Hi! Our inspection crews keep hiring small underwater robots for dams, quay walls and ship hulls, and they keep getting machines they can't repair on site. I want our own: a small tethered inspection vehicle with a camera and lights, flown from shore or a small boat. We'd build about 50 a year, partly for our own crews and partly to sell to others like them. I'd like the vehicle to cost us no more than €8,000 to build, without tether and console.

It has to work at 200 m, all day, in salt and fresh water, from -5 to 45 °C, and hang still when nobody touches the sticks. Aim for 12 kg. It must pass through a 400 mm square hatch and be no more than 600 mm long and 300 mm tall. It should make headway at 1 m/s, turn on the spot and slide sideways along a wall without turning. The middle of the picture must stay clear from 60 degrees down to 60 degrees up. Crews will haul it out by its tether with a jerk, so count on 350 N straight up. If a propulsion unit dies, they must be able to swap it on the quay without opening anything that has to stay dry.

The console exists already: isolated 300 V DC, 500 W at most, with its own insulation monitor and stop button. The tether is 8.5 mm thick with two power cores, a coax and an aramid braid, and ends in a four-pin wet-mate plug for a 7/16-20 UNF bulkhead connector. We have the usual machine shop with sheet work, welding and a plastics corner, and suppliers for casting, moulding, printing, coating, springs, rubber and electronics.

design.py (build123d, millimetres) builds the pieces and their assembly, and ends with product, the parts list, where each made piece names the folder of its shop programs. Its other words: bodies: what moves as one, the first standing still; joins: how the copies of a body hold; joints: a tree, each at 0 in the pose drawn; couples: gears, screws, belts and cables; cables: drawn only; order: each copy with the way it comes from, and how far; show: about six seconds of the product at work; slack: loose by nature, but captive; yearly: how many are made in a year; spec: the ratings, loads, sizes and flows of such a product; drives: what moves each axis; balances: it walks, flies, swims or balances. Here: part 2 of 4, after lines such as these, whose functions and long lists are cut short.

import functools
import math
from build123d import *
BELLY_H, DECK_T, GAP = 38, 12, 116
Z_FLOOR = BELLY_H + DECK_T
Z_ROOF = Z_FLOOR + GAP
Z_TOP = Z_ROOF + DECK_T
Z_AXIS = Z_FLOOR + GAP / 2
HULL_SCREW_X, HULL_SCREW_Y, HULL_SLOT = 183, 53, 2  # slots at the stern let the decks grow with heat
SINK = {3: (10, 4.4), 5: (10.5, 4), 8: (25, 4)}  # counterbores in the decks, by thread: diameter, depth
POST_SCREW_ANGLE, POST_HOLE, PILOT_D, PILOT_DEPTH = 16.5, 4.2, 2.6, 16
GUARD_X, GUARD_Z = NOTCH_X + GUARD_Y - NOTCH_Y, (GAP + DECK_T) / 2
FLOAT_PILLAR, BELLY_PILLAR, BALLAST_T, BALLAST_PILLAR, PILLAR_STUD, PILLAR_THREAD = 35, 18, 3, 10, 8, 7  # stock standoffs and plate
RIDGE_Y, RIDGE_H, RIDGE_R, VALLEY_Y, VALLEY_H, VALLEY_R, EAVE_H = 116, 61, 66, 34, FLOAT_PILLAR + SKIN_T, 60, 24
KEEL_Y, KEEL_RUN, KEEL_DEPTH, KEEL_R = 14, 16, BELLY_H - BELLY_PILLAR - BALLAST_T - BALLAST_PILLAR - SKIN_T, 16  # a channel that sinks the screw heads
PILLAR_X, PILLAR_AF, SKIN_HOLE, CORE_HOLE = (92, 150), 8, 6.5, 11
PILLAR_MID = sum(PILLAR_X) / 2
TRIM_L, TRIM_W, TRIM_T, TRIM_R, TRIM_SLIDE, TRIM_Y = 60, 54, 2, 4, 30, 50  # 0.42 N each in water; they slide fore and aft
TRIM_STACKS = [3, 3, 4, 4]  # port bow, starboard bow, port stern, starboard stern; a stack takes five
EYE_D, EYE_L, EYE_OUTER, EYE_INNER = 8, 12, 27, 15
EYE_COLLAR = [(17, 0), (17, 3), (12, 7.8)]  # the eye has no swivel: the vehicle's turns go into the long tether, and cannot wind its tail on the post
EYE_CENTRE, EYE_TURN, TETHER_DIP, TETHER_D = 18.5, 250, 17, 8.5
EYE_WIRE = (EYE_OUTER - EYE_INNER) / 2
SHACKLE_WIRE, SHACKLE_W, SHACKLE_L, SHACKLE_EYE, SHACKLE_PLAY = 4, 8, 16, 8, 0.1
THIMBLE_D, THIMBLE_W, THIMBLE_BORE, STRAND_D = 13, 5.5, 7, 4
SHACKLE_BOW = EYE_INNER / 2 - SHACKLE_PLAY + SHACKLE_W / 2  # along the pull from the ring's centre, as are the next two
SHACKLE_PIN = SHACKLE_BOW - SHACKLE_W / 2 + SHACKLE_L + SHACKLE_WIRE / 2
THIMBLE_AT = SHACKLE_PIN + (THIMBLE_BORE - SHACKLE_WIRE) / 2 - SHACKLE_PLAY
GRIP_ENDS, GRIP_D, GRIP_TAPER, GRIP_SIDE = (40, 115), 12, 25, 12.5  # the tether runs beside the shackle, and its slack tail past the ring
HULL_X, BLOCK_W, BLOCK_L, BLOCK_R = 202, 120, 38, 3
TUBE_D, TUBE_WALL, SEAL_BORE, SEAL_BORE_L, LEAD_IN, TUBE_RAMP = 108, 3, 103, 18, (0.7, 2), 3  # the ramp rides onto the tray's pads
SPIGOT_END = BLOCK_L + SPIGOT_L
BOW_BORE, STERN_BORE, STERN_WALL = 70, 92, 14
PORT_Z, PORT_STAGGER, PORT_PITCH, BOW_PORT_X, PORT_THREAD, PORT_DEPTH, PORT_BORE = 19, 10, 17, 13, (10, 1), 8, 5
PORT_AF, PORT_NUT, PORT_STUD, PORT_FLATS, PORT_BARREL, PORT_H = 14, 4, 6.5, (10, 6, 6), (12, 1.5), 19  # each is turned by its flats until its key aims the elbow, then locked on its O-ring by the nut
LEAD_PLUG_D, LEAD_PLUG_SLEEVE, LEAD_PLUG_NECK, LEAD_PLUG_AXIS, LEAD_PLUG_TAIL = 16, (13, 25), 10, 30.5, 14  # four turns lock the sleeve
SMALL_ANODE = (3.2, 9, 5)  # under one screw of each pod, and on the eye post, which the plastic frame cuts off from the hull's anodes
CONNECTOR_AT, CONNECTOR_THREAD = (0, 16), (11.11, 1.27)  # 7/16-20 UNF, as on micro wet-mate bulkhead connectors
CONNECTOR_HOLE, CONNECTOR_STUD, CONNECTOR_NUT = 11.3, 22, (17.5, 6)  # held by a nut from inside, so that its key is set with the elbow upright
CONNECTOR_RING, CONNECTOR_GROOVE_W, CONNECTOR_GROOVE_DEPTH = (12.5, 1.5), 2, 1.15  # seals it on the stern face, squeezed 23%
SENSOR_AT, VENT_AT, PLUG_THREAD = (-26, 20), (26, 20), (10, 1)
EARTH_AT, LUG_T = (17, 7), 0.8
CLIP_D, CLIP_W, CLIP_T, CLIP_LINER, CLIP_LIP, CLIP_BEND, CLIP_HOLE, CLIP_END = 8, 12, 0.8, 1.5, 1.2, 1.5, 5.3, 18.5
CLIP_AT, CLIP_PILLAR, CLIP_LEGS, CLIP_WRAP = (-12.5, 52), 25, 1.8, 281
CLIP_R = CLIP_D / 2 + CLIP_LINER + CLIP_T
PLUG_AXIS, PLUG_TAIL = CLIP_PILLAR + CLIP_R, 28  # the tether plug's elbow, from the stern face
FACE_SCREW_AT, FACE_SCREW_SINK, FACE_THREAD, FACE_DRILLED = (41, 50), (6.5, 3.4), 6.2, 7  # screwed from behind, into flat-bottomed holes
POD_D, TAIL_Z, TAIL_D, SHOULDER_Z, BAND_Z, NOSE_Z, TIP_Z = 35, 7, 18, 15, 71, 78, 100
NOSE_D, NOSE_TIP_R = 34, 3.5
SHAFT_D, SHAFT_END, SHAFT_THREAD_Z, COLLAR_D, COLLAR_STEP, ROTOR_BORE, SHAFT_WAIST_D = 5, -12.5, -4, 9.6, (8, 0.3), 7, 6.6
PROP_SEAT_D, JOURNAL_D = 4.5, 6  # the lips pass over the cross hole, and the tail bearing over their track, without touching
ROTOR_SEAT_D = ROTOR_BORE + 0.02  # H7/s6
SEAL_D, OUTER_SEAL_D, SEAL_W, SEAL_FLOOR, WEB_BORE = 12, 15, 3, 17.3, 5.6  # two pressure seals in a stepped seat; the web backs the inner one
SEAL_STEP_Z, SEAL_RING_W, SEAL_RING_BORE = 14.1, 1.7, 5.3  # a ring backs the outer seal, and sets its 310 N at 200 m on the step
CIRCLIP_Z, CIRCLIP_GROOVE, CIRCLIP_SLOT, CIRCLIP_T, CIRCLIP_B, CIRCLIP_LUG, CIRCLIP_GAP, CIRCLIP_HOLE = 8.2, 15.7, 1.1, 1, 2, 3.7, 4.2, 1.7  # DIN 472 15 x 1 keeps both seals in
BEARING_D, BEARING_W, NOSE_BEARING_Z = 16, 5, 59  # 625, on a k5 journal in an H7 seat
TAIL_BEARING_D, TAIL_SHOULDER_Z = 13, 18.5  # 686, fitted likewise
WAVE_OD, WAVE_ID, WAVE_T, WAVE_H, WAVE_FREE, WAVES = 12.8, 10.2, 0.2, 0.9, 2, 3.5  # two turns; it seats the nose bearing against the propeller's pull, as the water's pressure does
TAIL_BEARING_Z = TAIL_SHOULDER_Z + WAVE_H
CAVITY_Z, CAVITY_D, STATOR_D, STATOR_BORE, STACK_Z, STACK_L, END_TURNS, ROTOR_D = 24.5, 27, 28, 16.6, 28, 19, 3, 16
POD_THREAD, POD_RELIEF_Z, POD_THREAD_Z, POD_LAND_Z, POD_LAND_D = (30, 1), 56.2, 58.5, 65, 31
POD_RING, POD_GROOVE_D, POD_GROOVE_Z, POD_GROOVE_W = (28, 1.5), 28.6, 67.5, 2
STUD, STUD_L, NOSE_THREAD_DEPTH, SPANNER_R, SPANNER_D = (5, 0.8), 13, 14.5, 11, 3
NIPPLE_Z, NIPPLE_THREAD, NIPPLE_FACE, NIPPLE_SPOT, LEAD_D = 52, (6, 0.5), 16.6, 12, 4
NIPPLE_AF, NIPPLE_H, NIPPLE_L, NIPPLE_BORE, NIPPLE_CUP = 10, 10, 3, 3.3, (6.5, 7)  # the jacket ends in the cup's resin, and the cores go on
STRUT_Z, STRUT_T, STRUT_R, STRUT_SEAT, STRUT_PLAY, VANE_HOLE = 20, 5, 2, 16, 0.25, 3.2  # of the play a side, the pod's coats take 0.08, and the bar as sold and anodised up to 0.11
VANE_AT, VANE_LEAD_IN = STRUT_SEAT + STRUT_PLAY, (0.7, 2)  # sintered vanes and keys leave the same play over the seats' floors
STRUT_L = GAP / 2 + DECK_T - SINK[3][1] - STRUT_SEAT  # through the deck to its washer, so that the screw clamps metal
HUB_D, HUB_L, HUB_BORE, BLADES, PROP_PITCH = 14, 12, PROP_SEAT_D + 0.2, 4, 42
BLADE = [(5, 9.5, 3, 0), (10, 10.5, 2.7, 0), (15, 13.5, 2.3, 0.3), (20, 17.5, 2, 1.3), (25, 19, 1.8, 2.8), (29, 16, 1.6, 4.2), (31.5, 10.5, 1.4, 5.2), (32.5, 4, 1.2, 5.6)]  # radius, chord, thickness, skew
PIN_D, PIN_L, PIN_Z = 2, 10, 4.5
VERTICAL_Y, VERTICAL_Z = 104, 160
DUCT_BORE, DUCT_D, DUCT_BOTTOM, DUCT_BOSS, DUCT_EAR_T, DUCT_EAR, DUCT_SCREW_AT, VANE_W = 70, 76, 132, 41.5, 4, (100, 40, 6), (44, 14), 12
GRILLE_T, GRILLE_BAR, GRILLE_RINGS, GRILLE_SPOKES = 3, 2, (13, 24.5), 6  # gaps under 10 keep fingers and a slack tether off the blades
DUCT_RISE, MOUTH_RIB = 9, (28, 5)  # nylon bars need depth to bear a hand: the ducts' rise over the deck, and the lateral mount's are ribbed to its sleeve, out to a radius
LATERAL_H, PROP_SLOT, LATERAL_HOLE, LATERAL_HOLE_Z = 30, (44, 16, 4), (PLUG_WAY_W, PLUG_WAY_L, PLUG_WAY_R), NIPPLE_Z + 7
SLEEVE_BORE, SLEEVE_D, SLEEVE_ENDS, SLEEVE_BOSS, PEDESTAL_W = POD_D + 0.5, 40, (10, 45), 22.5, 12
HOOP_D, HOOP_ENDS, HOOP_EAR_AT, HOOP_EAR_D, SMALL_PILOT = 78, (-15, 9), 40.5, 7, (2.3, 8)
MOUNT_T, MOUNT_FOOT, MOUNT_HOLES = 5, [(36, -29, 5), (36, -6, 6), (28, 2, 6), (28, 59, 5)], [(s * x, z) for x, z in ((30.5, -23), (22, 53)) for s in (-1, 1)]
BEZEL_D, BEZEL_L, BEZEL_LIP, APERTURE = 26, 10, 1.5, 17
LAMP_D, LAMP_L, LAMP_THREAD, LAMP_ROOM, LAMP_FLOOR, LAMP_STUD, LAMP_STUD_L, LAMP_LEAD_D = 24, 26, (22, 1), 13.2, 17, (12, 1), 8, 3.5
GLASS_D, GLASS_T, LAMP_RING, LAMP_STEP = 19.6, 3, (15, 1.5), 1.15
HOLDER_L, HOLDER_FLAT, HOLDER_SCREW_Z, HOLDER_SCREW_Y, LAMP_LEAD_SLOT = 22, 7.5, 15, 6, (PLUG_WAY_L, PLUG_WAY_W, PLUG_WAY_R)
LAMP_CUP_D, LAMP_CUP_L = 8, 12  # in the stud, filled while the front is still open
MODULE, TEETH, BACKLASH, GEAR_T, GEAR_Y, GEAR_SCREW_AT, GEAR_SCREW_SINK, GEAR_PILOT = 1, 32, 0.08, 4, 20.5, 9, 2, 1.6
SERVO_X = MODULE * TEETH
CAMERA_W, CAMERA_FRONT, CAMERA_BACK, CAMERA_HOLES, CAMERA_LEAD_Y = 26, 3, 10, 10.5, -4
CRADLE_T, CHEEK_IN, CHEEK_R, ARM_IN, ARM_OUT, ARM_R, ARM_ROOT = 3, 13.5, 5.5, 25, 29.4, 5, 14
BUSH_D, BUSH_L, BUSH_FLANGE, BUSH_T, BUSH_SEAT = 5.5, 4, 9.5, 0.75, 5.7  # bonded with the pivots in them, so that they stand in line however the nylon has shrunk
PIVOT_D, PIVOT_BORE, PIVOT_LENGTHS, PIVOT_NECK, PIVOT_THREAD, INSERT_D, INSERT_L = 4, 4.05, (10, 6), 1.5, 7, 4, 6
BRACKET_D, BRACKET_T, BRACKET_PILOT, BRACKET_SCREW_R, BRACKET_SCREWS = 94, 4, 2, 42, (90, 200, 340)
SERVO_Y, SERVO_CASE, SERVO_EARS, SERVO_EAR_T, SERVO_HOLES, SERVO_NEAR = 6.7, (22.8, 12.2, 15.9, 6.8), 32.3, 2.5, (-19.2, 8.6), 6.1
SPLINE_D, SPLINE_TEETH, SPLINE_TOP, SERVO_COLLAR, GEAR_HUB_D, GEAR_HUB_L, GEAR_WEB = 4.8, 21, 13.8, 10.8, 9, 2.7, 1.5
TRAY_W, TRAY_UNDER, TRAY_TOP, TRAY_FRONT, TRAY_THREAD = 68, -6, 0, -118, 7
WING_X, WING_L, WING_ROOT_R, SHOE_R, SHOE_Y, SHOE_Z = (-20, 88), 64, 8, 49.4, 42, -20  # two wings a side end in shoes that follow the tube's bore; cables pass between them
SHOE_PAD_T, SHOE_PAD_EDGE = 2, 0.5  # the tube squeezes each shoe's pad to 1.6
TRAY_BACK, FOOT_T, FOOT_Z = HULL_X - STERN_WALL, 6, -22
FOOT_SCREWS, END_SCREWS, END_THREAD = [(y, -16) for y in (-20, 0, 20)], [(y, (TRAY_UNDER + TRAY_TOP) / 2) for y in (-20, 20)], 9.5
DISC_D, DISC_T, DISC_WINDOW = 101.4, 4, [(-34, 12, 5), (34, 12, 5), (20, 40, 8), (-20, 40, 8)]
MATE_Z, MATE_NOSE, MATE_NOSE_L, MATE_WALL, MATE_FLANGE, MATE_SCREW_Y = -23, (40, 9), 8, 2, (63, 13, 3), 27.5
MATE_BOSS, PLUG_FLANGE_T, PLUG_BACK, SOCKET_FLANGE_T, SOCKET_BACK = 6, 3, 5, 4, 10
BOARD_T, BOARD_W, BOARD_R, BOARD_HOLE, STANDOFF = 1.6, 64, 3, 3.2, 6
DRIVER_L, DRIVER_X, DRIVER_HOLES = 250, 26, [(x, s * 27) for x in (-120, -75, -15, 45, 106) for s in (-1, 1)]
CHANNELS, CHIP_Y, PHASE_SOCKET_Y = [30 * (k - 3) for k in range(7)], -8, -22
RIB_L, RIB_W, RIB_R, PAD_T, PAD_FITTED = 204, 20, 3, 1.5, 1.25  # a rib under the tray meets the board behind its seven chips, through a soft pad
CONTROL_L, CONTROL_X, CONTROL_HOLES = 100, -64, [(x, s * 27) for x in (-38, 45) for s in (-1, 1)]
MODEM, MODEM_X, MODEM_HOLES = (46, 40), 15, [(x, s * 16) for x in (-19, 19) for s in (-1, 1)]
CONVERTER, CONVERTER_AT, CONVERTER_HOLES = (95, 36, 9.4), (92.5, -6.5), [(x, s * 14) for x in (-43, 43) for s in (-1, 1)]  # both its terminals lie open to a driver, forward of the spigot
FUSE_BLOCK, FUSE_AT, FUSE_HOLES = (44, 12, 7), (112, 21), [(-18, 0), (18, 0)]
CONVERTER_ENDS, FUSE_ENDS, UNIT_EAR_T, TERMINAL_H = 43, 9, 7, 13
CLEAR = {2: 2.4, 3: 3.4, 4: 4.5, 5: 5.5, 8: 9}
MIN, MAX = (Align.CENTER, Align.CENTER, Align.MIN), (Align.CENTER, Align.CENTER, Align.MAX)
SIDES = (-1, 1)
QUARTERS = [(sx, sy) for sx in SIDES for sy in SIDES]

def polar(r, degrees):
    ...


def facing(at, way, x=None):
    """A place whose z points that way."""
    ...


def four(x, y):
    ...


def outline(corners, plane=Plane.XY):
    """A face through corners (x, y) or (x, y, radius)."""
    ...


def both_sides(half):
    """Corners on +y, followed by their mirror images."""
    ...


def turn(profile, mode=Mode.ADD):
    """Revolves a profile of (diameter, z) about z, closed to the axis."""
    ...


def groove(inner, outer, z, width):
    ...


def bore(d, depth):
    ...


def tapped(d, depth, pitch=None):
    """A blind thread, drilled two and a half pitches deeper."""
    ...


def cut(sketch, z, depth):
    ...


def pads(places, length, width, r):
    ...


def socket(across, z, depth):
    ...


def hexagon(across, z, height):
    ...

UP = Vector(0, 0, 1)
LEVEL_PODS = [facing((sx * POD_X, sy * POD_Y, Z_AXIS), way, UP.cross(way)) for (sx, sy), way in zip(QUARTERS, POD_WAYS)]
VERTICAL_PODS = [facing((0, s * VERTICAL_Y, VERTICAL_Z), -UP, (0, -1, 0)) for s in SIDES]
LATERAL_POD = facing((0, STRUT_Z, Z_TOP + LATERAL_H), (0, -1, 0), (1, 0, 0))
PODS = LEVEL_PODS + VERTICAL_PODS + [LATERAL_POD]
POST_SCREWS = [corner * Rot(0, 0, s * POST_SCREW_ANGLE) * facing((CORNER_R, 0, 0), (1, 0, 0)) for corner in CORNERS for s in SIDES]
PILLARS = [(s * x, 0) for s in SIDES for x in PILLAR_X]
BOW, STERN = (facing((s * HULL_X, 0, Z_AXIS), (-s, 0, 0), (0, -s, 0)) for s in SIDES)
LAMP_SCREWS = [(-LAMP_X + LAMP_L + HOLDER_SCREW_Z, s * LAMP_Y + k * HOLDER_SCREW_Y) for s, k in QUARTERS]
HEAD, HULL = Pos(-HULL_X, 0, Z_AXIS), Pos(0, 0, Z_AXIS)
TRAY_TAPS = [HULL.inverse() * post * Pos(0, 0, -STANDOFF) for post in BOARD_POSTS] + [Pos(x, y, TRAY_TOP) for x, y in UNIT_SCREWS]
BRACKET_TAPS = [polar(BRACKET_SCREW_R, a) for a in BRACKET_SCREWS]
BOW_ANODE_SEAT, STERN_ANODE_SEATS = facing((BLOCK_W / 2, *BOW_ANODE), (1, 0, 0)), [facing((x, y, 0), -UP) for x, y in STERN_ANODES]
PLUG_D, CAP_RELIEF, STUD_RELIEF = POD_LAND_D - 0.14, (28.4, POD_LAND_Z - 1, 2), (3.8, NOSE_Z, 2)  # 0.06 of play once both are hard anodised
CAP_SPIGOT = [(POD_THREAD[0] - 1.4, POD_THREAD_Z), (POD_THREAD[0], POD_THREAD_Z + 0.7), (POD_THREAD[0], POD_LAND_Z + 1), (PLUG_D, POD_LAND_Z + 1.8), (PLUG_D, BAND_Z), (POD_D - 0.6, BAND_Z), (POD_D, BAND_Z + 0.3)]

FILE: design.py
CAP_STUD = [(POD_D, NOSE_Z - 0.3), (POD_D - 0.6, NOSE_Z), (STUD[0], NOSE_Z), (STUD[0], NOSE_Z + STUD_L - 0.6), (STUD[0] - 1.2, NOSE_Z + STUD_L)]
CAP_SEAT_Z = NOSE_BEARING_Z + BEARING_W
CAP_BORE = [(BEARING_D + 1, POD_THREAD_Z), (BEARING_D, POD_THREAD_Z + 0.5), (BEARING_D, CAP_SEAT_Z), (SEAL_D, CAP_SEAT_Z), (SEAL_D, CAP_SEAT_Z + 2)]


def make_pod_cap():
    with BuildPart() as cap:
        turn(CAP_SPIGOT + CAP_STUD)
        groove(CAP_RELIEF[0], POD_D, *CAP_RELIEF[1:])
        groove(POD_GROOVE_D, POD_D, POD_GROOVE_Z, POD_GROOVE_W)
        groove(STUD_RELIEF[0], POD_D, *STUD_RELIEF[1:])
        turn(CAP_BORE, Mode.SUBTRACT)
        with Locations(*[(s * SPANNER_R, 0, NOSE_Z) for s in SIDES]):
            bore(SPANNER_D, SPANNER_D)
    return cap.part


def nose_curve():
    """An ogive with a round tip."""
    tip = (polar(NOSE_TIP_R, 42)[0], TIP_Z - NOSE_TIP_R + polar(NOSE_TIP_R, 42)[1])
    with BuildLine() as curve:
        end = RadiusArc((0, TIP_Z), tip, NOSE_TIP_R)
        TangentArc(tip, (NOSE_D / 2, NOSE_Z), tangent=end % 1)
    return curve.line


def make_pod_nose():
    with BuildPart() as nose:
        with BuildSketch(Plane.XZ):
            with BuildLine():
                add(nose_curve())
                Polyline((NOSE_D / 2, NOSE_Z), (0, NOSE_Z), (0, TIP_Z))
            make_face()
        revolve(axis=Axis.Z)
        with Locations(facing((0, 0, NOSE_Z), -UP)):
            tapped(STUD[0], NOSE_THREAD_DEPTH)
    return nose.part


SHAFT_RELIEF, COLLAR_Z, SHAFT_TOP = (3.1, SHAFT_THREAD_Z - 1.5, 1.5), TAIL_BEARING_Z + BEARING_W, NOSE_BEARING_Z + BEARING_W
SHAFT_TAIL = [(3, SHAFT_END), (4, SHAFT_END + 0.5), (4, SHAFT_THREAD_Z), (PROP_SEAT_D, SHAFT_THREAD_Z + 0.5)]
SHAFT_TRACK = [(PROP_SEAT_D, HUB_L / 2), (SHAFT_D, TAIL_Z), (SHAFT_D, TAIL_SHOULDER_Z + 0.3), (JOURNAL_D, TAIL_BEARING_Z + 0.2)]  # the lips ride up a 14 degree cone
COLLAR = [(JOURNAL_D, COLLAR_Z), (COLLAR_STEP[0], COLLAR_Z), (COLLAR_STEP[0], COLLAR_Z + COLLAR_STEP[1]), (COLLAR_D, COLLAR_Z + COLLAR_STEP[1])]  # stops the rotor; its step meets the inner ring alone
SHAFT_NOSE = [(COLLAR_D, STACK_Z), (ROTOR_SEAT_D, STACK_Z), (ROTOR_SEAT_D, STACK_Z + STACK_L), (SHAFT_WAIST_D, STACK_Z + STACK_L + 0.8), (SHAFT_WAIST_D, NOSE_BEARING_Z), (SHAFT_D, NOSE_BEARING_Z), (SHAFT_D, SHAFT_TOP - 0.4), (SHAFT_D - 0.8, SHAFT_TOP)]


def make_shaft():
    with BuildPart() as shaft:
        turn(SHAFT_TAIL + SHAFT_TRACK + COLLAR + SHAFT_NOSE)
        groove(SHAFT_RELIEF[0], COLLAR_D, *SHAFT_RELIEF[1:])
        with Locations(facing((SHAFT_D, 0, PIN_Z), (1, 0, 0))):
            bore(PIN_D, 2 * SHAFT_D)
    return shaft.part


@functools.cache
def propeller():
    with BuildPart() as blade:
        for r, chord, thick, skew in BLADE:
            with BuildSketch(Plane.YZ.offset(r)):
                with Locations(Rot(0, 0, math.degrees(math.atan(PROP_PITCH / (2 * math.pi * r)))) * Pos(-skew, 0)):
                    Ellipse(chord / 2, thick / 2)
        loft()
    with BuildPart() as screw:
        turn([(HUB_D - 4, -HUB_L / 2), (HUB_D, -HUB_L / 2 + 2.5), (HUB_D, HUB_L / 2)])
        with PolarLocations(0, BLADES):
            add(blade.part)
        Hole(HUB_BORE / 2)
        cut(pads([(0, 0)], PIN_L + 0.6, PIN_D + 0.2, 0.4), HUB_L / 2, HUB_L / 2 - PIN_Z + PIN_D / 2)
    return screw.part


def make_right_propeller():
    return propeller()


def make_left_propeller():
    return mirror(propeller(), Plane.XZ)


def grille(start=0, end=DUCT_BORE / 2 + 1.5):
    """Rings, on spokes that run from the radius start, as a rule into the wall of a duct."""
    with BuildSketch() as bars:
        for r in [ring for ring in GRILLE_RINGS[::-1] if ring > start]:
            Circle(r + GRILLE_BAR / 2)
            Circle(r - GRILLE_BAR / 2, mode=Mode.SUBTRACT)
        with PolarLocations(start, GRILLE_SPOKES):
            Rectangle(end - start, GRILLE_BAR, align=(Align.MIN, Align.CENTER))
    return bars.sketch


def vane_lead_in(z, way):
    """Bevels the edges at z, which the pod meets first as it goes that way."""
    depth, length = VANE_LEAD_IN
    turn([(2 * (VANE_AT + depth), z), (2 * (VANE_AT - depth), z + 2 * way * length)], Mode.SUBTRACT)


def make_duct():
    """Hangs a vertical thruster in the upper deck on two vanes, under a grille; z = 0 is the deck's underside"""
    bottom, top, seat = DUCT_BOTTOM - Z_ROOF, DECK_T + DUCT_RISE, VERTICAL_Z - STRUT_Z - Z_ROOF
    with BuildPart() as duct:
        turn([(DUCT_D, bottom), (DUCT_D, top - 1), (DUCT_D - 2, top)])
        extrude(pads([(0, 0)], *DUCT_EAR), -DUCT_EAR_T)
        turn([(DUCT_BORE + 2, bottom), (DUCT_BORE, bottom + 3), (DUCT_BORE, top - 3), (DUCT_BORE + 2, top)], Mode.SUBTRACT)
        extrude(Pos(0, 0, top) * grille(), GRILLE_T + DUCT_RISE, dir=-UP)
        for s in SIDES:
            side = Plane((s * VANE_AT, 0, seat), x_dir=UP, z_dir=(s, 0, 0))
            extrude(side * pads([(0, 0)], VANE_W, STRUT_T, STRUT_R), DUCT_BORE / 2 - VANE_AT + 1)
            with Locations(side.offset(DUCT_BOSS - VANE_AT)):
                Cylinder(SMALL_ANODE[1] / 2, DUCT_BOSS - DUCT_BORE / 2, align=MAX)
                bore(VANE_HOLE, DUCT_BOSS - VANE_AT)
        vane_lead_in(seat - VANE_W / 2, 1)
        with Locations(*four(*DUCT_SCREW_AT)):
            Hole(POST_HOLE / 2)
    return duct.part


HOOP_EARS = [(s * HOOP_EAR_AT, 0) for s in SIDES]


def make_lateral_mount():
    """Holds the lateral thruster in a keyed sleeve on the upper deck, with a hoop and a grille round its propeller"""
    (back, front), (tail, mouth), deck_face = SLEEVE_ENDS, HOOP_ENDS, Plane.XZ.offset(LATERAL_H)
    foot = outline(MOUNT_FOOT + [(-x, z, r) for x, z, r in MOUNT_FOOT[::-1]])
    with BuildPart() as mount:
        turn([(HOOP_D, tail), (HOOP_D, mouth - 1), (HOOP_D - 2, mouth)])
        with Locations(*[(x, y, tail) for x, y in HOOP_EARS]):
            Cylinder(HOOP_EAR_D / 2, SMALL_PILOT[1] + 2, align=MIN)
        extrude(deck_face * (foot - pads([(0, LATERAL_HOLE_Z)], *LATERAL_HOLE)), MOUNT_T, dir=(0, 1, 0))
        turn([(DUCT_BORE, MOUNT_FOOT[0][1]), (DUCT_BORE, mouth - 3), (DUCT_BORE + 2, mouth)], Mode.SUBTRACT)
        extrude(Pos(0, 0, mouth) * grille(SLEEVE_BORE / 2 + 0.75), GRILLE_T, dir=-UP)
        extrude(Pos(0, 0, mouth) * grille(SLEEVE_BORE / 2 + 0.75, MOUTH_RIB[0]), MOUTH_RIB[1], dir=UP)
        split(bisect_by=deck_face, keep=Keep.BOTTOM)
        extrude(deck_face * pads([(0, (back + front) / 2)], PEDESTAL_W, front - back - 2, PEDESTAL_W / 2 - 1), LATERAL_H, dir=(0, 1, 0))
        turn([(SLEEVE_BORE + 2.5, back), (SLEEVE_D, back + 3), (SLEEVE_D, front - 2), (SLEEVE_BORE + 3, front)])
        with Locations(facing((0, SLEEVE_BOSS, STRUT_Z), (0, 1, 0))):
            Cylinder(SMALL_ANODE[1] / 2, SLEEVE_BOSS - STRUT_SEAT, align=MAX)
        turn([(SLEEVE_BORE, back), (SLEEVE_BORE, front - 1), (SLEEVE_BORE + 1, front)], Mode.SUBTRACT)
        for s in SIDES:
            extrude(Plane.XZ.offset(-s * VANE_AT) * pads([(0, STRUT_Z)], STRUT_T, VANE_W, STRUT_R), 3, dir=(0, s, 0))
            with Locations(facing((0, s * SLEEVE_BOSS, STRUT_Z), (0, s, 0))):
                bore(VANE_HOLE, SLEEVE_BOSS - VANE_AT)
        vane_lead_in(STRUT_Z + VANE_W / 2, -1)
        with Locations(facing((0, -LATERAL_H, STRUT_Z), (0, -1, 0))):
            bore(FACE_SCREW_SINK[0], LATERAL_H - SLEEVE_BOSS)
        with Locations(*[facing((x, y, tail), -UP) for x, y in HOOP_EARS]):
            bore(*SMALL_PILOT)
        with Locations(*[facing((x, MOUNT_T - LATERAL_H, z), (0, 1, 0)) for x, z in MOUNT_HOLES]):
            bore(POST_HOLE, MOUNT_T)
    return mount.part


def make_lateral_grille():
    """Shuts the hoop behind the propeller; its lower edge is a bar just over the mount's foot"""
    sill = LATERAL_H - MOUNT_T - 0.5
    with BuildSketch() as plan:
        Circle(HOOP_D / 2)
        with Locations(*HOOP_EARS):
            Circle(HOOP_EAR_D / 2)
        Circle(DUCT_BORE / 2, mode=Mode.SUBTRACT)
        add(grille())
        with Locations((0, -sill)):
            Rectangle(2 * math.sqrt((DUCT_BORE / 2 + 3) ** 2 - sill**2), 4, align=(Align.CENTER, Align.MIN))
            Rectangle(HOOP_D, HOOP_D, align=(Align.CENTER, Align.MAX), mode=Mode.SUBTRACT)
        with Locations(*HOOP_EARS):
            Circle(CLEAR[3] / 2, mode=Mode.SUBTRACT)
    with BuildPart() as guard:
        extrude(plan.sketch, GRILLE_T, dir=UP)
    return guard.part


def make_stator():
    with BuildPart() as stator:
        low, high = STACK_Z, STACK_Z + STACK_L
        turn([(CAVITY_D - 1, low - END_TURNS), (CAVITY_D - 1, low), (STATOR_D - 0.05, low), (STATOR_D - 0.05, high), (CAVITY_D - 1, high), (CAVITY_D - 1, high + END_TURNS)])
        turn([(STATOR_BORE, low - END_TURNS), (STATOR_BORE, high + END_TURNS)], Mode.SUBTRACT)
    return stator.part


def sleeve(inner, outer, length):
    with BuildPart() as ring:
        Cylinder(outer / 2, length, align=MIN)
        Hole(inner / 2)
    return ring.part


def make_rotor():
    return sleeve(ROTOR_BORE, ROTOR_D, STACK_L)


def outer_ring(inner, outer):
    with BuildPart() as ring:
        add(sleeve(inner, outer, BEARING_W))
        chamfer(ring.edges().filter_by(GeomType.CIRCLE).group_by(SortBy.RADIUS)[-1], 0.3)
    return ring.part


def make_wave_washer():
    """Two turns of waved strip, crest on crest, drawn at the fitted height."""
    turns = (0, WAVE_H / 2 - WAVE_T - 0.02), (WAVE_H - WAVE_T, WAVE_H / 2)
    peaks = [ends[k % 2] for ends in turns for k in range(round(2 * WAVES))]
    heights = [(a + b) / 2 + polar((a - b) / 2, phase)[0] for a, b in zip(peaks, peaks[1:]) for phase in range(0, 180, 45)] + peaks[-1:]
    rim = lambda d: Edge.make_spline([(*polar(d / 2, k * 45 / WAVES), z) for k, z in enumerate(heights)])
    with BuildPart() as washer:
        extrude(Face.make_surface_from_curves(rim(WAVE_ID), rim(WAVE_OD)), WAVE_T, dir=UP)
    return washer.part


def shaft_seal(d):
    with BuildPart() as seal:
        r, o = SHAFT_D / 2, d / 2
        revolve(outline([(o, 0), (o, SEAL_W), (r + 0.6, SEAL_W), (r - 0.1, 1), (r + 0.5, 0.3), (r + 1.3, 0.3), (r + 1.6, SEAL_W - 1.2), (o - 1.1, SEAL_W - 1.2), (o - 1.1, 0)], Plane.XZ), Axis.Z)
    return seal.part


SEAL_RING_D = OUTER_SEAL_D - 0.15


def make_seal_ring():
    return sleeve(SEAL_RING_BORE, SEAL_RING_D, SEAL_RING_W)


def make_circlip():
    r, across = CIRCLIP_GROOVE / 2, CIRCLIP_GAP / 2 + CIRCLIP_HOLE
    drop = math.sqrt((r - CIRCLIP_LUG / 2) ** 2 - across**2)
    with BuildPart() as clip:
        with BuildSketch():
            Circle(r)
            with Locations((0, -0.2 * CIRCLIP_B)):
                Circle(r - 0.8 * CIRCLIP_B, mode=Mode.SUBTRACT)
            with Locations(*[(s * across, -drop) for s in SIDES]):
                Circle(CIRCLIP_LUG / 2 - 0.1)
                Circle(CIRCLIP_HOLE / 2, mode=Mode.SUBTRACT)
            Rectangle(CIRCLIP_GAP, 2 * r, align=(Align.CENTER, Align.MAX), mode=Mode.SUBTRACT)
        extrude(amount=CIRCLIP_T)
    return clip.part


def make_pod_nipple():
    with BuildPart() as gland:
        Cylinder(NIPPLE_THREAD[0] / 2, NIPPLE_L, align=MAX)
        hexagon(NIPPLE_AF, 0, NIPPLE_H / 2)
        Cylinder(NIPPLE_AF / 2 - 0.7, NIPPLE_H, align=MIN)
        Hole(NIPPLE_BORE / 2)
        with Locations((0, 0, NIPPLE_H)):
            bore(*NIPPLE_CUP)
    return gland.part


def make_lead_connector():
    """With its lock nut; its key points along x."""
    across, start, length = PORT_FLATS
    with BuildPart() as connector:
        turn([(PORT_THREAD[0], -PORT_STUD), (PORT_THREAD[0], start), (PORT_BARREL[0], start), (PORT_BARREL[0], PORT_H)])
        cut(pads([(0, s * across) for s in SIDES], 2 * across, across, 1), start + length, length)
        hexagon(PORT_AF, 0, PORT_NUT)
    return connector.part


def make_lead_plug():
    """Moulded on the lead of a thruster or lamp; its tail points along x."""
    (start, end), neck = LEAD_PLUG_SLEEVE, LEAD_PLUG_NECK
    with BuildPart() as plug:
        turn([(LEAD_PLUG_D, start), (LEAD_PLUG_D, end - 1), (LEAD_PLUG_D - 2, end), (neck, end), (neck, LEAD_PLUG_AXIS + 4), (neck - 2, LEAD_PLUG_AXIS + 5)])
        with Locations(facing((0, 0, LEAD_PLUG_AXIS), (1, 0, 0))):
            Cone(3.5, 2.6, LEAD_PLUG_TAIL, align=MIN)
        turn([(PORT_BARREL[0], start), (PORT_BARREL[0], PORT_H + 0.2)], Mode.SUBTRACT)
    return plug.part


# ---------------------------------------------------------------- Lamp
GLASS_BACK = BEZEL_LIP + GLASS_T
BEZEL_OUTSIDE = [(BEZEL_D - 1.6, 0), (BEZEL_D, 0.8), (BEZEL_D, BEZEL_L - 0.3), (BEZEL_D - 0.6, BEZEL_L)]
BEZEL_BORE = [(APERTURE, 0), (APERTURE, BEZEL_LIP), (GLASS_D + 0.8, BEZEL_LIP), (GLASS_D + 0.8, GLASS_BACK - 1), (LAMP_THREAD[0], GLASS_BACK - 1), (LAMP_THREAD[0], BEZEL_L)]
BEZEL_RELIEF = (LAMP_THREAD[0] + 0.3, GLASS_BACK - 1, 2)
LAMP_NECK = BEZEL_L + 1.2
LAMP_FRONT = [(LAMP_RING[0], GLASS_BACK), (LAMP_RING[0], GLASS_BACK + LAMP_STEP), (LAMP_THREAD[0] - 1.2, GLASS_BACK + LAMP_STEP), (LAMP_THREAD[0], GLASS_BACK + LAMP_STEP + 0.6), (LAMP_THREAD[0], LAMP_NECK), (LAMP_D, LAMP_NECK)]
LAMP_REAR = [(LAMP_D, LAMP_L - 0.5), (LAMP_D - 1, LAMP_L), (LAMP_STUD[0], LAMP_L), (LAMP_STUD[0], LAMP_L + LAMP_STUD_L - 0.7), (LAMP_STUD[0] - 1.4, LAMP_L + LAMP_STUD_L)]
LAMP_RELIEFS = [(LAMP_THREAD[0] - 1.6, LAMP_NECK - 1.5, 1.5), (LAMP_STUD[0] - 1.6, LAMP_L, 2)]
LAMP_HOLE, HOLDER_MOUTH, HOLDER_THREAD = LAMP_LEAD_D + 1, 8, LAMP_STUD_L + 1  # the mouth is countersunk, so that the lead meets no edge
LAMP_WAY, LAMP_CUP_Z = LAMP_LEAD_D + 0.1, LAMP_L + LAMP_STUD_L - LAMP_CUP_L


def make_lamp_bezel():
    with BuildPart() as bezel:
        turn(BEZEL_OUTSIDE)
        turn(BEZEL_BORE, Mode.SUBTRACT)
        groove(APERTURE, *BEZEL_RELIEF)
    return bezel.part


def make_lamp_body():
    with BuildPart() as body:
        turn(LAMP_FRONT + LAMP_REAR)
        for d, z, width in LAMP_RELIEFS:
            groove(d, BEZEL_D, z, width)
        turn([(LAMP_ROOM, GLASS_BACK), (LAMP_ROOM, LAMP_FLOOR)], Mode.SUBTRACT)
        Hole(LAMP_WAY / 2)
        with Locations((0, 0, LAMP_CUP_Z + LAMP_CUP_L)):
            bore(LAMP_CUP_D, LAMP_CUP_L)
    return body.part


HOLDER_OUTSIDE = [(LAMP_D - 1, 0), (LAMP_D, 0.5), (LAMP_D, HOLDER_L - 0.5), (LAMP_D - 1, HOLDER_L)]


def make_lamp_holder():
    with BuildPart() as holder:
        turn(HOLDER_OUTSIDE)
        split(bisect_by=Plane.XZ.offset(HOLDER_FLAT), keep=Keep.BOTTOM)
        with Locations((0, 0, HOLDER_L)):
            CounterSinkHole(LAMP_HOLE / 2, HOLDER_MOUTH / 2, counter_sink_angle=118)
        with Locations(Rot(180, 0, 0)):
            tapped(LAMP_STUD[0], HOLDER_THREAD, LAMP_STUD[1])
        with Locations(*[facing((s * HOLDER_SCREW_Y, -HOLDER_FLAT, HOLDER_SCREW_Z), (0, -1, 0)) for s in SIDES]):
            tapped(3, 8)
    return holder.part


def make_lamp_potting():
    return sleeve(LAMP_LEAD_D, LAMP_CUP_D, LAMP_CUP_L)


def make_lamp_glass():
    with BuildPart() as glass:
        Cylinder(GLASS_D / 2, GLASS_T, align=MIN)
    return glass.part


def make_lamp_led():
    """An LED with its regulator on a round aluminium board, under a reflector."""
    with BuildPart() as led:
        d = LAMP_ROOM - 0.3
        turn([(d, GLASS_BACK + 1), (d, GLASS_BACK + 2), (7, LAMP_FLOOR - 1.6), (d, LAMP_FLOOR - 1.6), (d, LAMP_FLOOR)])
        turn([(d - 1.2, GLASS_BACK + 1), (5, LAMP_FLOOR - 3)], Mode.SUBTRACT)
        with Locations((0, 0, LAMP_FLOOR - 3)):
            Sphere(1.3)
    return led.part


# ---------------------------------------------------------------- Camera head
def gear_face(phase):
    """Involute teeth of 20 degrees, the first at phase."""
    pitch_r = MODULE * TEETH / 2
    base_r, root_r, tip_r = polar(pitch_r, 20)[0], pitch_r - 1.25 * MODULE, pitch_r + MODULE
    involute = lambda r: math.tan(a := math.acos(base_r / r)) - a
    half = lambda r: math.degrees((math.pi * MODULE / 2 - BACKLASH) / (2 * pitch_r) + involute(pitch_r) - involute(max(r, base_r)))
    flank = [(root_r, half(root_r) + 1)] + [(r, half(r)) for r in (pitch_r - 0.85 * MODULE, pitch_r - 0.4 * MODULE, pitch_r + 0.3 * MODULE, tip_r)]
    with BuildSketch() as face:
        with BuildLine():
            for a in (phase + k * 360 / TEETH for k in range(TEETH)):
                rise, fall = ([polar(r, a + s * h) for r, h in flank] for s in SIDES)
                Spline(*rise)
                ThreePointArc(rise[-1], polar(tip_r, a), fall[-1])
                Spline(*fall)
                Line(fall[0], polar(root_r, a + 360 / TEETH - flank[0][1]))
        make_face()
    return face.sketch


GEAR_SOCKET, GEAR_SINK = SPLINE_D - 0.1, 4.5


def make_tilt_gear():
    """Centred by the long pivot, and screwed tight to the cradle."""
    with BuildPart() as gear:
        extrude(gear_face(0), GEAR_T, dir=UP)
        Hole(PIVOT_BORE / 2)
        with Locations((GEAR_SCREW_AT, 0, GEAR_T)):
            bore(CLEAR[2], GEAR_T)
            bore(GEAR_SINK, GEAR_SCREW_SINK)
    return gear.part


def make_servo_gear():
    """Pressed on the servo's spline, which cuts its own teeth into the hub."""
    with BuildPart() as gear:
        extrude(gear_face(0), GEAR_T, dir=UP)
        Cylinder(GEAR_HUB_D / 2, GEAR_HUB_L, align=MAX)
        bore(GEAR_SOCKET, GEAR_HUB_L)
        Hole(CLEAR[2] / 2)
        with Locations((0, 0, GEAR_T)):
            bore(GEAR_SINK, GEAR_T - GEAR_WEB)
    return gear.part


CHEEKS = [(1, GEAR_Y), (-1, GEAR_Y + GEAR_T)]


def make_camera_cradle():
    back = CAMERA_BACK + CRADLE_T
    with BuildPart() as cradle:
        extrude(Plane.YZ.offset(CAMERA_BACK) * pads([(0, 0)], 2 * CHEEK_IN + 1, CAMERA_W + 1, 2), CRADLE_T)
        for s, y in CHEEKS:
            cheek = outline([(-CHEEK_R, -CHEEK_R, CHEEK_R - 0.5), (back, -CHEEK_R), (back, CHEEK_R), (-CHEEK_R, CHEEK_R, CHEEK_R - 0.5)], Plane.XZ.offset(-s * CHEEK_IN))
            extrude(cheek, y - CHEEK_IN, dir=(0, s, 0))
            with Locations(facing((0, s * y, 0), (0, s, 0))):
                bore(INSERT_D, y - CHEEK_IN)
        with Locations(facing((GEAR_SCREW_AT, GEAR_Y, 0), (0, 1, 0))):
            bore(GEAR_PILOT, GEAR_Y - CHEEK_IN)
        with Locations(Plane.YZ.offset(back)):
            with Locations(*four(CAMERA_HOLES, CAMERA_HOLES)):
                bore(CLEAR[2], CRADLE_T)
        extrude(Plane.YZ.offset(CAMERA_BACK) * pads([(CAMERA_LEAD_Y, 0)], 16, 12, 3), CRADLE_T, mode=Mode.SUBTRACT)
    return cradle.part


def make_camera_bracket():
    finger_y, case_w = SERVO_Y + SERVO_EAR_T, SERVO_CASE[1]
    with BuildPart() as bracket:
        with BuildSketch(Plane.YZ.offset(SPIGOT_END)):
            Circle(BRACKET_D / 2)
        extrude(amount=BRACKET_T)
        with BuildSketch(Plane.YZ.offset(SPIGOT_END)):
            Circle(BOW_BORE / 2 - 0.2)
        extrude(amount=-BRACKET_PILOT)
        window = outline([(-22, 24, 4), (5, 24, 4), (5, -15, 3), (29, -15, 2), (17, -28, 6), (0, -33, 20), (-17, -28, 6), (-29, -15, 2), (-22, -10, 3)], Plane.YZ.offset(SPIGOT_END - BRACKET_PILOT))
        extrude(window, BRACKET_T + BRACKET_PILOT, dir=(1, 0, 0), mode=Mode.SUBTRACT)
        for s in SIDES:
            arm = outline([(-ARM_R, -ARM_R, ARM_R - 1), (SPIGOT_END, -ARM_R), (SPIGOT_END, ARM_ROOT), (-ARM_R, ARM_R, ARM_R - 1)], Plane.XZ.offset(-s * ARM_IN))
            extrude(arm, ARM_OUT - ARM_IN, dir=(0, s, 0))
            with Locations(facing((0, s * ARM_OUT, 0), (0, s, 0))):
                bore(BUSH_SEAT, ARM_OUT - ARM_IN)
        for hole in SERVO_HOLES:
            near = -hole - math.copysign(2.2, -hole)
            far = near + math.copysign(5.5, -hole)
            finger = outline([(SERVO_X - case_w / 2 + 2, near), (SPIGOT_END, near), (SPIGOT_END, far), (SERVO_X - case_w / 2 + 2, far, 2)], Plane.XZ.offset(-finger_y))
            extrude(finger, 6, dir=(0, 1, 0))
            with Locations(facing((SERVO_X, finger_y, -hole), (0, -1, 0))):
                bore(1.6, 6)
        with Locations(*[facing((SPIGOT_END + BRACKET_T, y, z), (1, 0, 0)) for y, z in BRACKET_TAPS]):
            bore(CLEAR[3], BRACKET_T)
        with Locations(*[facing((SPIGOT_END + BRACKET_T + MATE_BOSS, s * MATE_SCREW_Y, MATE_Z), (1, 0, 0)) for s in SIDES]):
            Cylinder(HOOP_EAR_D / 2, MATE_BOSS, align=MAX)
            bore(*SMALL_PILOT)
    return bracket.part

def make_camera():
    with BuildPart() as camera:
        extrude(pads([(0, 0)], CAMERA_W, CAMERA_W, 2), CAMERA_BACK - CAMERA_FRONT)
        turn([(17, 7), (17, 13), (12, 13), (12, 20), (16, 21), (16, 28), (13, 28), (12, 27), (0, 27.6)])  # M12 lens in its holder
        with Locations(*[facing((x, y, 0), -UP) for x, y in four(CAMERA_HOLES, CAMERA_HOLES)]):
            bore(2, 4.5)
    return camera.part


def make_servo_case():
    length, width, down, up = SERVO_CASE
    mid = SERVO_NEAR - length / 2
    with BuildPart() as case:
        extrude(Pos(0, 0, -down) * pads([(mid, 0)], length, width, 0.6), down + up)
        extrude(pads([(mid, 0)], SERVO_EARS, width, 1), SERVO_EAR_T)
        Cylinder(5.8, SERVO_COLLAR, align=MIN)
        with Locations((-6.6, 0)):
            Cylinder(2.8, SERVO_COLLAR, align=MIN)
        with Locations(*[(x, 0) for x in SERVO_HOLES]):
            Hole(1)
        with Locations((0, 0, SERVO_COLLAR)):
            bore(SPLINE_D + 0.1, 3)
    return case.part


def make_servo_output():
    with BuildPart() as output:
        turn([(SPLINE_D, SERVO_COLLAR - 3), (SPLINE_D, SPLINE_TOP)])
        with Locations((0, 0, SPLINE_TOP)):
            bore(2, 5.5)
            with PolarLocations(SPLINE_D / 2, SPLINE_TEETH):
                Box(0.5, 0.3, GEAR_HUB_L, align=MAX, mode=Mode.SUBTRACT)
    return output.part


def make_pivot_bush():
    with BuildPart() as bush:
        turn([(BUSH_D - 0.6, BUSH_T - BUSH_L), (BUSH_D, BUSH_T - BUSH_L + 0.5), (BUSH_D, 0), (BUSH_FLANGE, 0), (BUSH_FLANGE, BUSH_T)])
        Hole(PIVOT_BORE / 2)
    return bush.part


def pivot(length):
    with BuildPart() as screw:
        turn([(2.4, -PIVOT_THREAD), (3, 0.3 - PIVOT_THREAD), (3, -PIVOT_NECK), (2.2, -PIVOT_NECK), (2.2, 0), (PIVOT_D, 0), (PIVOT_D, length), (7, length), (7, length + 3)])
        socket(2, length + 3, 1.5)
    return screw.part


# ---------------------------------------------------------------- Electronics
RIB_Z = TRAY_UNDER - STANDOFF + PAD_FITTED


def rib_plan():
    return pads([(DRIVER_X, -CHIP_Y)], RIB_L, RIB_W, RIB_R)


def tray_plan():
    edge = TRAY_W / 2
    wings = [corner for x in WING_X for corner in ((x - WING_L / 2, edge, WING_ROOT_R), (x - WING_L / 2, SHOE_R, 0), (x + WING_L / 2, SHOE_R, 0), (x + WING_L / 2, edge, WING_ROOT_R))]
    return outline(both_sides([(TRAY_FRONT, edge, 0), *wings, (TRAY_BACK, edge, 0)]))


def make_tray():
    """Carries the boards, and leads the heat of converter and drivers through four shoes into the wet tube, and through its foot into the stern block;
    converter and foot sit on thermal paste. At full power in still water (40, 14 and 4 W lost) the converter's base is 18 K over the water,
    the rib 20 K, and the tray under the control board 14 K"""
    with BuildPart() as tray:
        extrude(Pos(0, 0, TRAY_TOP) * tray_plan(), TRAY_TOP - SHOE_Z, dir=-UP)
        Cylinder(SHOE_R, 2 * HULL_X, rotation=(0, 90, 90), mode=Mode.INTERSECT)
        with Locations((0, 0, TRAY_UNDER)):
            Box(2 * HULL_X, 2 * SHOE_Y, TUBE_D, align=MAX, mode=Mode.SUBTRACT)
        with Locations((TRAY_BACK - FOOT_T / 2, 0, TRAY_UNDER)):
            Box(FOOT_T, TRAY_W, TRAY_UNDER - FOOT_Z, align=MAX)
        extrude(Pos(0, 0, RIB_Z) * rib_plan(), TRAY_UNDER - RIB_Z, dir=UP)
        with Locations(*TRAY_TAPS):
            tapped(3, TRAY_THREAD)
        with Locations(*[facing((TRAY_BACK, y, z), (1, 0, 0)) for y, z in FOOT_SCREWS]):
            bore(CLEAR[4], FOOT_T)
        with Locations(*[facing((TRAY_FRONT, y, z), (-1, 0, 0)) for y, z in END_SCREWS]):
            tapped(3, END_THREAD)
    return tray.part


def make_thermal_pad():
    with BuildPart() as pad:
        extrude(rib_plan(), PAD_T, dir=-UP)
    return pad.part


def make_shoe_pad():
    with BuildPart() as pad:
        with BuildSketch(Plane.YZ):
            Circle(SHOE_R + SHOE_PAD_T)
            Circle(SHOE_R, mode=Mode.SUBTRACT)
            with Locations((0, TRAY_TOP - SHOE_PAD_EDGE)):
                Rectangle(TUBE_D, TRAY_TOP - SHOE_Z - 2 * SHOE_PAD_EDGE, align=(Align.MIN, Align.MAX), mode=Mode.INTERSECT)
        extrude(amount=WING_L / 2 - SHOE_PAD_EDGE, both=True)
    return pad.part


MATE_SCREWS = [(s * MATE_SCREW_Y, 0) for s in SIDES]


def mate_face(grow=0):
    return pads([(0, 0)], MATE_NOSE[0] + 2 * grow, MATE_NOSE[1] + 2 * grow, 1.5 + grow)


def make_bow_plug():
    """z = 0 is the face of its flange that is screwed down; its nose points up."""
    with BuildPart() as plug:
        extrude(Pos(0, 0, -PLUG_BACK) * mate_face(), PLUG_BACK + PLUG_FLANGE_T + MATE_NOSE_L, dir=UP)
        chamfer(plug.edges().group_by(Axis.Z)[-1], 1)
        extrude(pads([(0, 0)], *MATE_FLANGE), PLUG_FLANGE_T)
        with Locations(*MATE_SCREWS):
            Hole(CLEAR[3] / 2)
    return plug.part


def make_bow_socket():
    """z = 0 is the face of its flange that is screwed down; its mouth points up."""
    mouth = SOCKET_FLANGE_T + MATE_NOSE_L
    with BuildPart() as body:
        extrude(mate_face(MATE_WALL), mouth)
        cut(mate_face(0.3), mouth, MATE_NOSE_L)
        chamfer(body.faces().sort_by(Axis.Z)[-1].inner_wires()[0].edges(), 1)
        extrude(pads([(0, 0)], *MATE_FLANGE), SOCKET_FLANGE_T)
        extrude(mate_face(), SOCKET_BACK, dir=-UP)
        with Locations(*MATE_SCREWS):
            Hole(3 / 2)
    return body.part


def disc_plan():
    with BuildSketch() as plan:
        Circle(DISC_D / 2)
        add(outline(DISC_WINDOW), mode=Mode.SUBTRACT)
        add(Pos(0, MATE_Z) * mate_face(0.5), mode=Mode.SUBTRACT)
        with Locations(*END_SCREWS, *[(y, MATE_Z) for y, _ in MATE_SCREWS]):
            Circle(CLEAR[3] / 2, mode=Mode.SUBTRACT)
    return plan.sketch


def make_tray_disc():
    """Steadies the tray's free end in the tube, and holds the socket for the bow's wires"""
    with BuildPart() as disc:
        extrude(disc_plan(), DISC_T)
    return disc.part


def board(length, width, holes):
    with BuildPart() as plate:
        extrude(pads([(0, 0)], length, width, BOARD_R), BOARD_T)
        with Locations(*holes):
            Hole(BOARD_HOLE / 2)
    return plate.part


def make_driver_board():
    return board(DRIVER_L, BOARD_W, DRIVER_HOLES)


def make_control_board():
    return board(CONTROL_L, BOARD_W, CONTROL_HOLES)


def make_modem():
    with BuildPart() as modem:
        add(board(*MODEM, MODEM_HOLES))
        Box(22, 28, 7, align=MIN)
        with Locations((18, 0), (-18, 0)):
            Box(6, 18, 9, align=MIN)
    return modem.part


def chassis_unit(size, holes, ends):
    """A flat unit on screwed ears, with a terminal at each end."""
    length, width, height = size
    with BuildPart() as unit:
        extrude(pads([(0, 0)], length, width, 2), UNIT_EAR_T)
        Box(length - 18, width, height + 0.1, align=MIN)
        with Locations(*[(s * ends, 0) for s in SIDES]):
            Box(8, min(width, 18), TERMINAL_H, align=MIN)
        with Locations(*holes):
            Hole(CLEAR[3] / 2)
    return unit.part


def make_converter():
    return chassis_unit(CONVERTER, CONVERTER_HOLES, CONVERTER_ENDS)


def make_fuse_block():
    return chassis_unit(FUSE_BLOCK, FUSE_HOLES, FUSE_ENDS)


def make_tether_connector():
    with BuildPart() as connector:
        turn([(CONNECTOR_THREAD[0], -CONNECTOR_STUD), (CONNECTOR_THREAD[0], 0), (15.5, 0), (15.5, 18)])
        hexagon(19, 0, 6)
        groove(CONNECTOR_RING[0], CONNECTOR_RING[0] + 2 * CONNECTOR_GROOVE_W, 0, CONNECTOR_GROOVE_DEPTH)
    return connector.part


def make_connector_nut():
    with BuildPart() as nut:
        hexagon(CONNECTOR_NUT[0], 0, CONNECTOR_NUT[1])
        Hole(CONNECTOR_THREAD[0] / 2)
    return nut.part


def make_clip_band():
    """Lies on z = 0, with its loop along y and its screw at +x."""
    loop, bend, upper = CLIP_R - CLIP_T / 2, CLIP_BEND + CLIP_T / 2, CLIP_LEGS - CLIP_T / 2
    fall = math.degrees(math.asin((CLIP_R - upper - bend) / (loop + bend)))
    with BuildPart() as band:
        with BuildLine(Plane.XZ) as path:
            leg = Line((CLIP_END, CLIP_T / 2), (0, CLIP_T / 2))
            for r, angle in ((loop, -270 - fall), (bend, 90 + fall)):
                leg = JernArc(leg @ 1, leg % 1, r, angle)
            Line(leg @ 1, (CLIP_END, upper))
        with BuildSketch(Plane((CLIP_END, 0, CLIP_T / 2), x_dir=(0, 1, 0), z_dir=(-1, 0, 0))):
            Rectangle(CLIP_W, CLIP_T)
        sweep(path=path.line)
        with Locations((-CLIP_AT[0], 0)):
            Hole(CLIP_HOLE / 2)
        fillet(band.edges().filter_by(Axis.Z).group_by(Axis.X)[-1], 0.4 * CLIP_W)
    return band.part


def make_clip_liner():
    with BuildPart() as liner:
        with BuildSketch(Plane.YZ) as section:
            Rectangle(CLIP_W + 2 * CLIP_LIP, CLIP_T + CLIP_LINER, align=(Align.CENTER, Align.MIN))
            Rectangle(CLIP_W, CLIP_T, align=(Align.CENTER, Align.MIN), mode=Mode.SUBTRACT)
        revolve(section.sketch, Axis((0, 0, CLIP_R), (0, 1, 0)), CLIP_WRAP)
    return liner.part


def make_tether_plug():
    with BuildPart() as plug:
        turn([(20, 6), (22, 7), (22, 21), (16, 23), (16, PLUG_AXIS + 5), (12, PLUG_AXIS + 7)])
        with Locations(facing((0, 0, PLUG_AXIS), (0, 1, 0))):
            Cone(6.8, 5.2, PLUG_TAIL, align=MIN)
        turn([(15.5, 6), (15.5, 18.2)], Mode.SUBTRACT)
    return plug.part


def make_tether_stop():
    """A grip moulded on the tether's braid, whose strands end round a thimble. It lies along the pull (x), so a lift bends nothing
    but the slack tail; both its ends taper as bend restrictors"""
    (start, end), thin = GRIP_ENDS, TETHER_D + 1.5
    along_tether = facing((0, -GRIP_SIDE, 0), (1, 0, 0))
    root, join = Vector(THIMBLE_AT + THIMBLE_D / 2, 0), Vector(end - GRIP_TAPER - 5, 3 - GRIP_SIDE)
    with BuildPart() as body:
        turn([(thin, start), (GRIP_D, start + GRIP_TAPER), (GRIP_D, end - GRIP_TAPER), (thin, end)])
    with BuildPart() as grip:
        add(along_tether * body.part)
        with Locations(Location((THIMBLE_AT, 0, 0), (90, 0, 0))):
            Torus(THIMBLE_D / 2, STRAND_D / 2)
        with Locations(facing(root, join - root)):
            Cone(STRAND_D / 2 - 0.2, STRAND_D / 2 + 0.7, (join - root).length, align=MIN)
        with Locations(along_tether * Pos(0, 0, end)):
            bore(TETHER_D, end - start)
    return grip.part


def make_thimble():
    with BuildPart() as thimble:
        Cylinder(THIMBLE_D / 2, THIMBLE_W)
        Torus(THIMBLE_D / 2, STRAND_D / 2, mode=Mode.SUBTRACT)
        Hole(THIMBLE_BORE / 2)
    return thimble.part


def make_shackle():
    """Its bow slides and swings on the ring with the pull, up to a straight lift"""
    side, seat = (SHACKLE_W + SHACKLE_WIRE) / 2, facing((SHACKLE_PIN, 0, 0), (0, 1, 0))
    with BuildPart() as shackle:
        with Locations(*[seat * Pos(0, 0, s * side) for s in SIDES]):
            Cylinder(SHACKLE_EYE / 2, SHACKLE_WIRE)
        fillet(shackle.edges().filter_by(GeomType.CIRCLE), 1)
        with BuildLine() as path:
            bow = CenterArc((SHACKLE_BOW, 0), side, 90, 180)
            for end in (bow @ 0, bow @ 1):
                Line(end, (SHACKLE_PIN, end.Y))
        with BuildSketch(Plane.YZ.offset(SHACKLE_PIN)):
            with Locations((side, 0)):
                Circle(SHACKLE_WIRE / 2 - SHACKLE_PLAY)
        sweep(path=path.wire())
        with Locations(seat):
            Hole(SHACKLE_WIRE / 2)
    return shackle.part


SHACKLE_OUT = SHACKLE_W + 2 * SHACKLE_WIRE


def make_shackle_pin():
    with BuildPart() as pin:
        turn(shank(SHACKLE_WIRE, SHACKLE_OUT) + [(SHACKLE_EYE - 1, 0), (SHACKLE_EYE - 1, 1.5)])
        extrude(outline([(-3.4, 1), (3.4, 1), (3.4, 8, 3), (-3.4, 8, 3)], Plane.XZ), 1, both=True)
    return pin.part


def make_earth_lug():
    with BuildPart() as lug:
        extrude(pads([(4, 0)], 16, 8, 4), LUG_T)
        with Locations(facing((6, 0, 2), (1, 0, 0))):
            Cylinder(1.8, 6, align=MIN)
        Hole(2.15)
    return lug.part


def make_depth_sensor():
    with BuildPart() as sensor:
        Cylinder(PLUG_THREAD[0] / 2, 12, align=MAX)
        hexagon(14, 0, 7)
        with Locations((0, 0, 7)):
            bore(3, 3)
    return sensor.part


def make_vent_plug():
    with BuildPart() as plug:
        turn([(PLUG_THREAD[0], -8), (PLUG_THREAD[0], 0), (14, 0), (14, 3)])
        socket(5, 3, 5)
    return plug.part


# ---------------------------------------------------------------- Standard parts
def shank(d, length):
    return [(0.76 * d, -length), (d, 0.12 * d - length), (d, 0)]


def cap_screw(d, length):
    head = {3: 5.5, 4: 7}[d]
    with BuildPart() as screw:
        turn(shank(d, length) + [(head, 0), (head, 0.9 * d), (head - 0.2 * d, d)])
        socket({3: 2.5, 4: 3}[d], d, 0.55 * d)
    return screw.part


def domed_head(profile, head, height, flat):
    rim = 0.3 * height
    with BuildSketch(Plane.XZ) as section:
        with BuildLine():
            Polyline((flat / 2, height), (0, height), (0, profile[0][1]), *[(d / 2, z) for d, z in profile], (head / 2, 0), (head / 2, rim))
            RadiusArc((head / 2, rim), (flat / 2, height), -0.55 * head)
        make_face()
    revolve(section.sketch, Axis.Z)


def button_screw(d, length):
    head, height, key = {5: (9.5, 2.75, 3), 8: (14, 4.4, 5)}[d]
    with BuildPart() as screw:
        domed_head(shank(d, length), head, height, 1.3 * key)
        socket(key, height, 0.6 * height)
    return screw.part


def pan_screw(d, length, head, height, pointed=False):
    with BuildPart() as screw:
        domed_head([(0.2 * d, -length), (d, 0.8 * d - length), (d, 0)] if pointed else shank(d, length), head, height, 0.6 * head)
        cut(pads([Rot(0, 0, 0), Rot(0, 0, 90)], 0.5 * head, 0.12 * head, 0.02 * head), height, 0.6 * height)
    return screw.part


def lock_nut(d, across, height):
    with BuildPart() as nut:
        hexagon(across, 0, 0.75 * height)
        turn([(across - 0.4, 0), (across - 0.4, 0.75 * height), (across - 1.4, height)])
        Hole(d / 2)
    return nut.part


def rod(d, length, z=0):
    with BuildPart() as bar:
        turn([(0.8 * d, z), (d, z + 0.1 * d), (d, z + length - 0.1 * d), (0.8 * d, z + length)])
    return bar.part


def set_screw(d, length):
    with BuildPart() as screw:
        turn(shank(d, length))
        socket(d / 2, 0, 0.8 * d)
    return screw.part


def o_ring(inner, cord):
    with BuildPart() as ring:
        Torus((inner + cord) / 2, cord / 2)
    return ring.part


def pillar(length):
    with BuildPart() as post:
        hexagon(PILLAR_AF, 0, length)
        Hole(2.5)
    return post.part


def stud_pillar(length):
    with BuildPart() as post:
        hexagon(PILLAR_AF, -length, length)
        turn([(5, 0), (5, PILLAR_STUD - 0.5), (4, PILLAR_STUD)])
        with Locations(facing((0, 0, -length), -UP)):
            bore(5, PILLAR_THREAD)
    return post.part


def make_board_standoff():
    with BuildPart() as post:
        hexagon(5.5, -STANDOFF, STANDOFF)
        turn([(3, -2 * STANDOFF), (3, -STANDOFF)])
        bore(3, 4.5)
    return post.part


def make_insert():
    with BuildPart() as insert:
        Cylinder(INSERT_D / 2, INSERT_L, align=MAX)
        Hole(1.5)
    return insert.part


def make_eye_bolt():
    with BuildPart() as bolt:
        turn(shank(EYE_D, EYE_L) + EYE_COLLAR)
        with Locations(Location((0, 0, EYE_CENTRE), (90, 0, 0))):
            Torus((EYE_OUTER - EYE_WIRE) / 2, EYE_WIRE / 2)
    return bolt.part


# ---------------------------------------------------------------- Where the screws and fittings sit
DOWN, FLIP = -UP, Rot(180, 0, 0)
SUNK_5, SUNK_8 = (SINK[m][1] for m in (5, 8))
outward = lambda place, s: place * facing((0, s * STRUT_SEAT, STRUT_Z), (0, s, 0), (0, 0, 1))
STRUTS = [outward(pod, s) for s in SIDES for pod in LEVEL_PODS]
STRUT_ENDS, LAMP_SEATS = [seat * Pos(0, 0, STRUT_L) for seat in STRUTS], [Pos(x, y, BELLY_H) * FLIP for x, y in LAMP_SCREWS]
SLEEVE_SCREWS = [outward(LATERAL_POD, s) * Pos(0, 0, SLEEVE_BOSS - STRUT_SEAT) for s in SIDES]
GRILLE = LATERAL_POD * Pos(0, 0, HOOP_ENDS[0] - GRILLE_T)
VANE_SCREWS = [outward(pod, s) * Pos(0, 0, DUCT_BOSS - STRUT_SEAT) for pod in VERTICAL_PODS for s in SIDES]
NIPPLES = [pod * facing((0, -NIPPLE_FACE, NIPPLE_Z), (0, -1, 0), (1, 0, 0)) for pod in PODS]
BALLAST_Z = BELLY_H - BELLY_PILLAR - BALLAST_T
TRIM_SEATS = [Pos(sx * PILLAR_MID, sy * TRIM_Y, BALLAST_Z) * FLIP for sx, sy in QUARTERS]
TRIM_WEIGHTS = [(layer, seat * Pos(0, 0, layer * TRIM_T)) for seat, count in zip(TRIM_SEATS, TRIM_STACKS) for layer in range(count)]
ANODES = [BOW * BOW_ANODE_SEAT] + [STERN * seat for seat in STERN_ANODE_SEATS]
HULL_SCREWS = [facing((x, y, z), way) for z, way in ((BELLY_H + SUNK_5, DOWN), (Z_TOP - SUNK_5, UP)) for x, y in four(HULL_SCREW_X, HULL_SCREW_Y)]
PILLAR_SCREWS, SKIN_SEATS = ([facing((x, y, z), way) for z, way in levels for x, y in PILLARS] for levels in (((Z_FLOOR - SUNK_5, UP), (Z_ROOF + SUNK_5, DOWN)), ((KEEL_DEPTH, DOWN), (Z_TOP + VALLEY_H, UP))))
FRAME_SCREWS = [Pos(0, 0, Z_AXIS + s * GUARD_Z) * screw for screw in POST_SCREWS for s in SIDES]
DOME = BOW * Rot(0, 180, 0)
TRANSOM = STERN * Rot(0, 180, 0)
on_transom = lambda at: TRANSOM * Pos(-at[0], at[1])
SIDEWAYS = [HEAD * facing((0, s * y, 0), (0, s, 0), (1, 0, 0)) for s, y in CHEEKS]
SERVO_GEAR = HEAD * facing((SERVO_X, GEAR_Y, 0), (0, 1, 0), (1, 0, 0)) * Rot(0, 0, 180 / TEETH)
CAMERA = HEAD * facing((CAMERA_BACK, 0, 0), (-1, 0, 0), (0, -1, 0))
CAMERA_SCREWS = [CAMERA * Pos(x, y, -CRADLE_T) * FLIP for x, y in four(CAMERA_HOLES, CAMERA_HOLES)]
BRACKET_FIXINGS = [BOW * Pos(x, y, SPIGOT_END + BRACKET_T) for x, y in BRACKET_TAPS]
DISC = HULL * facing((TRAY_FRONT - DISC_T, 0, 0), (1, 0, 0), (0, 1, 0))
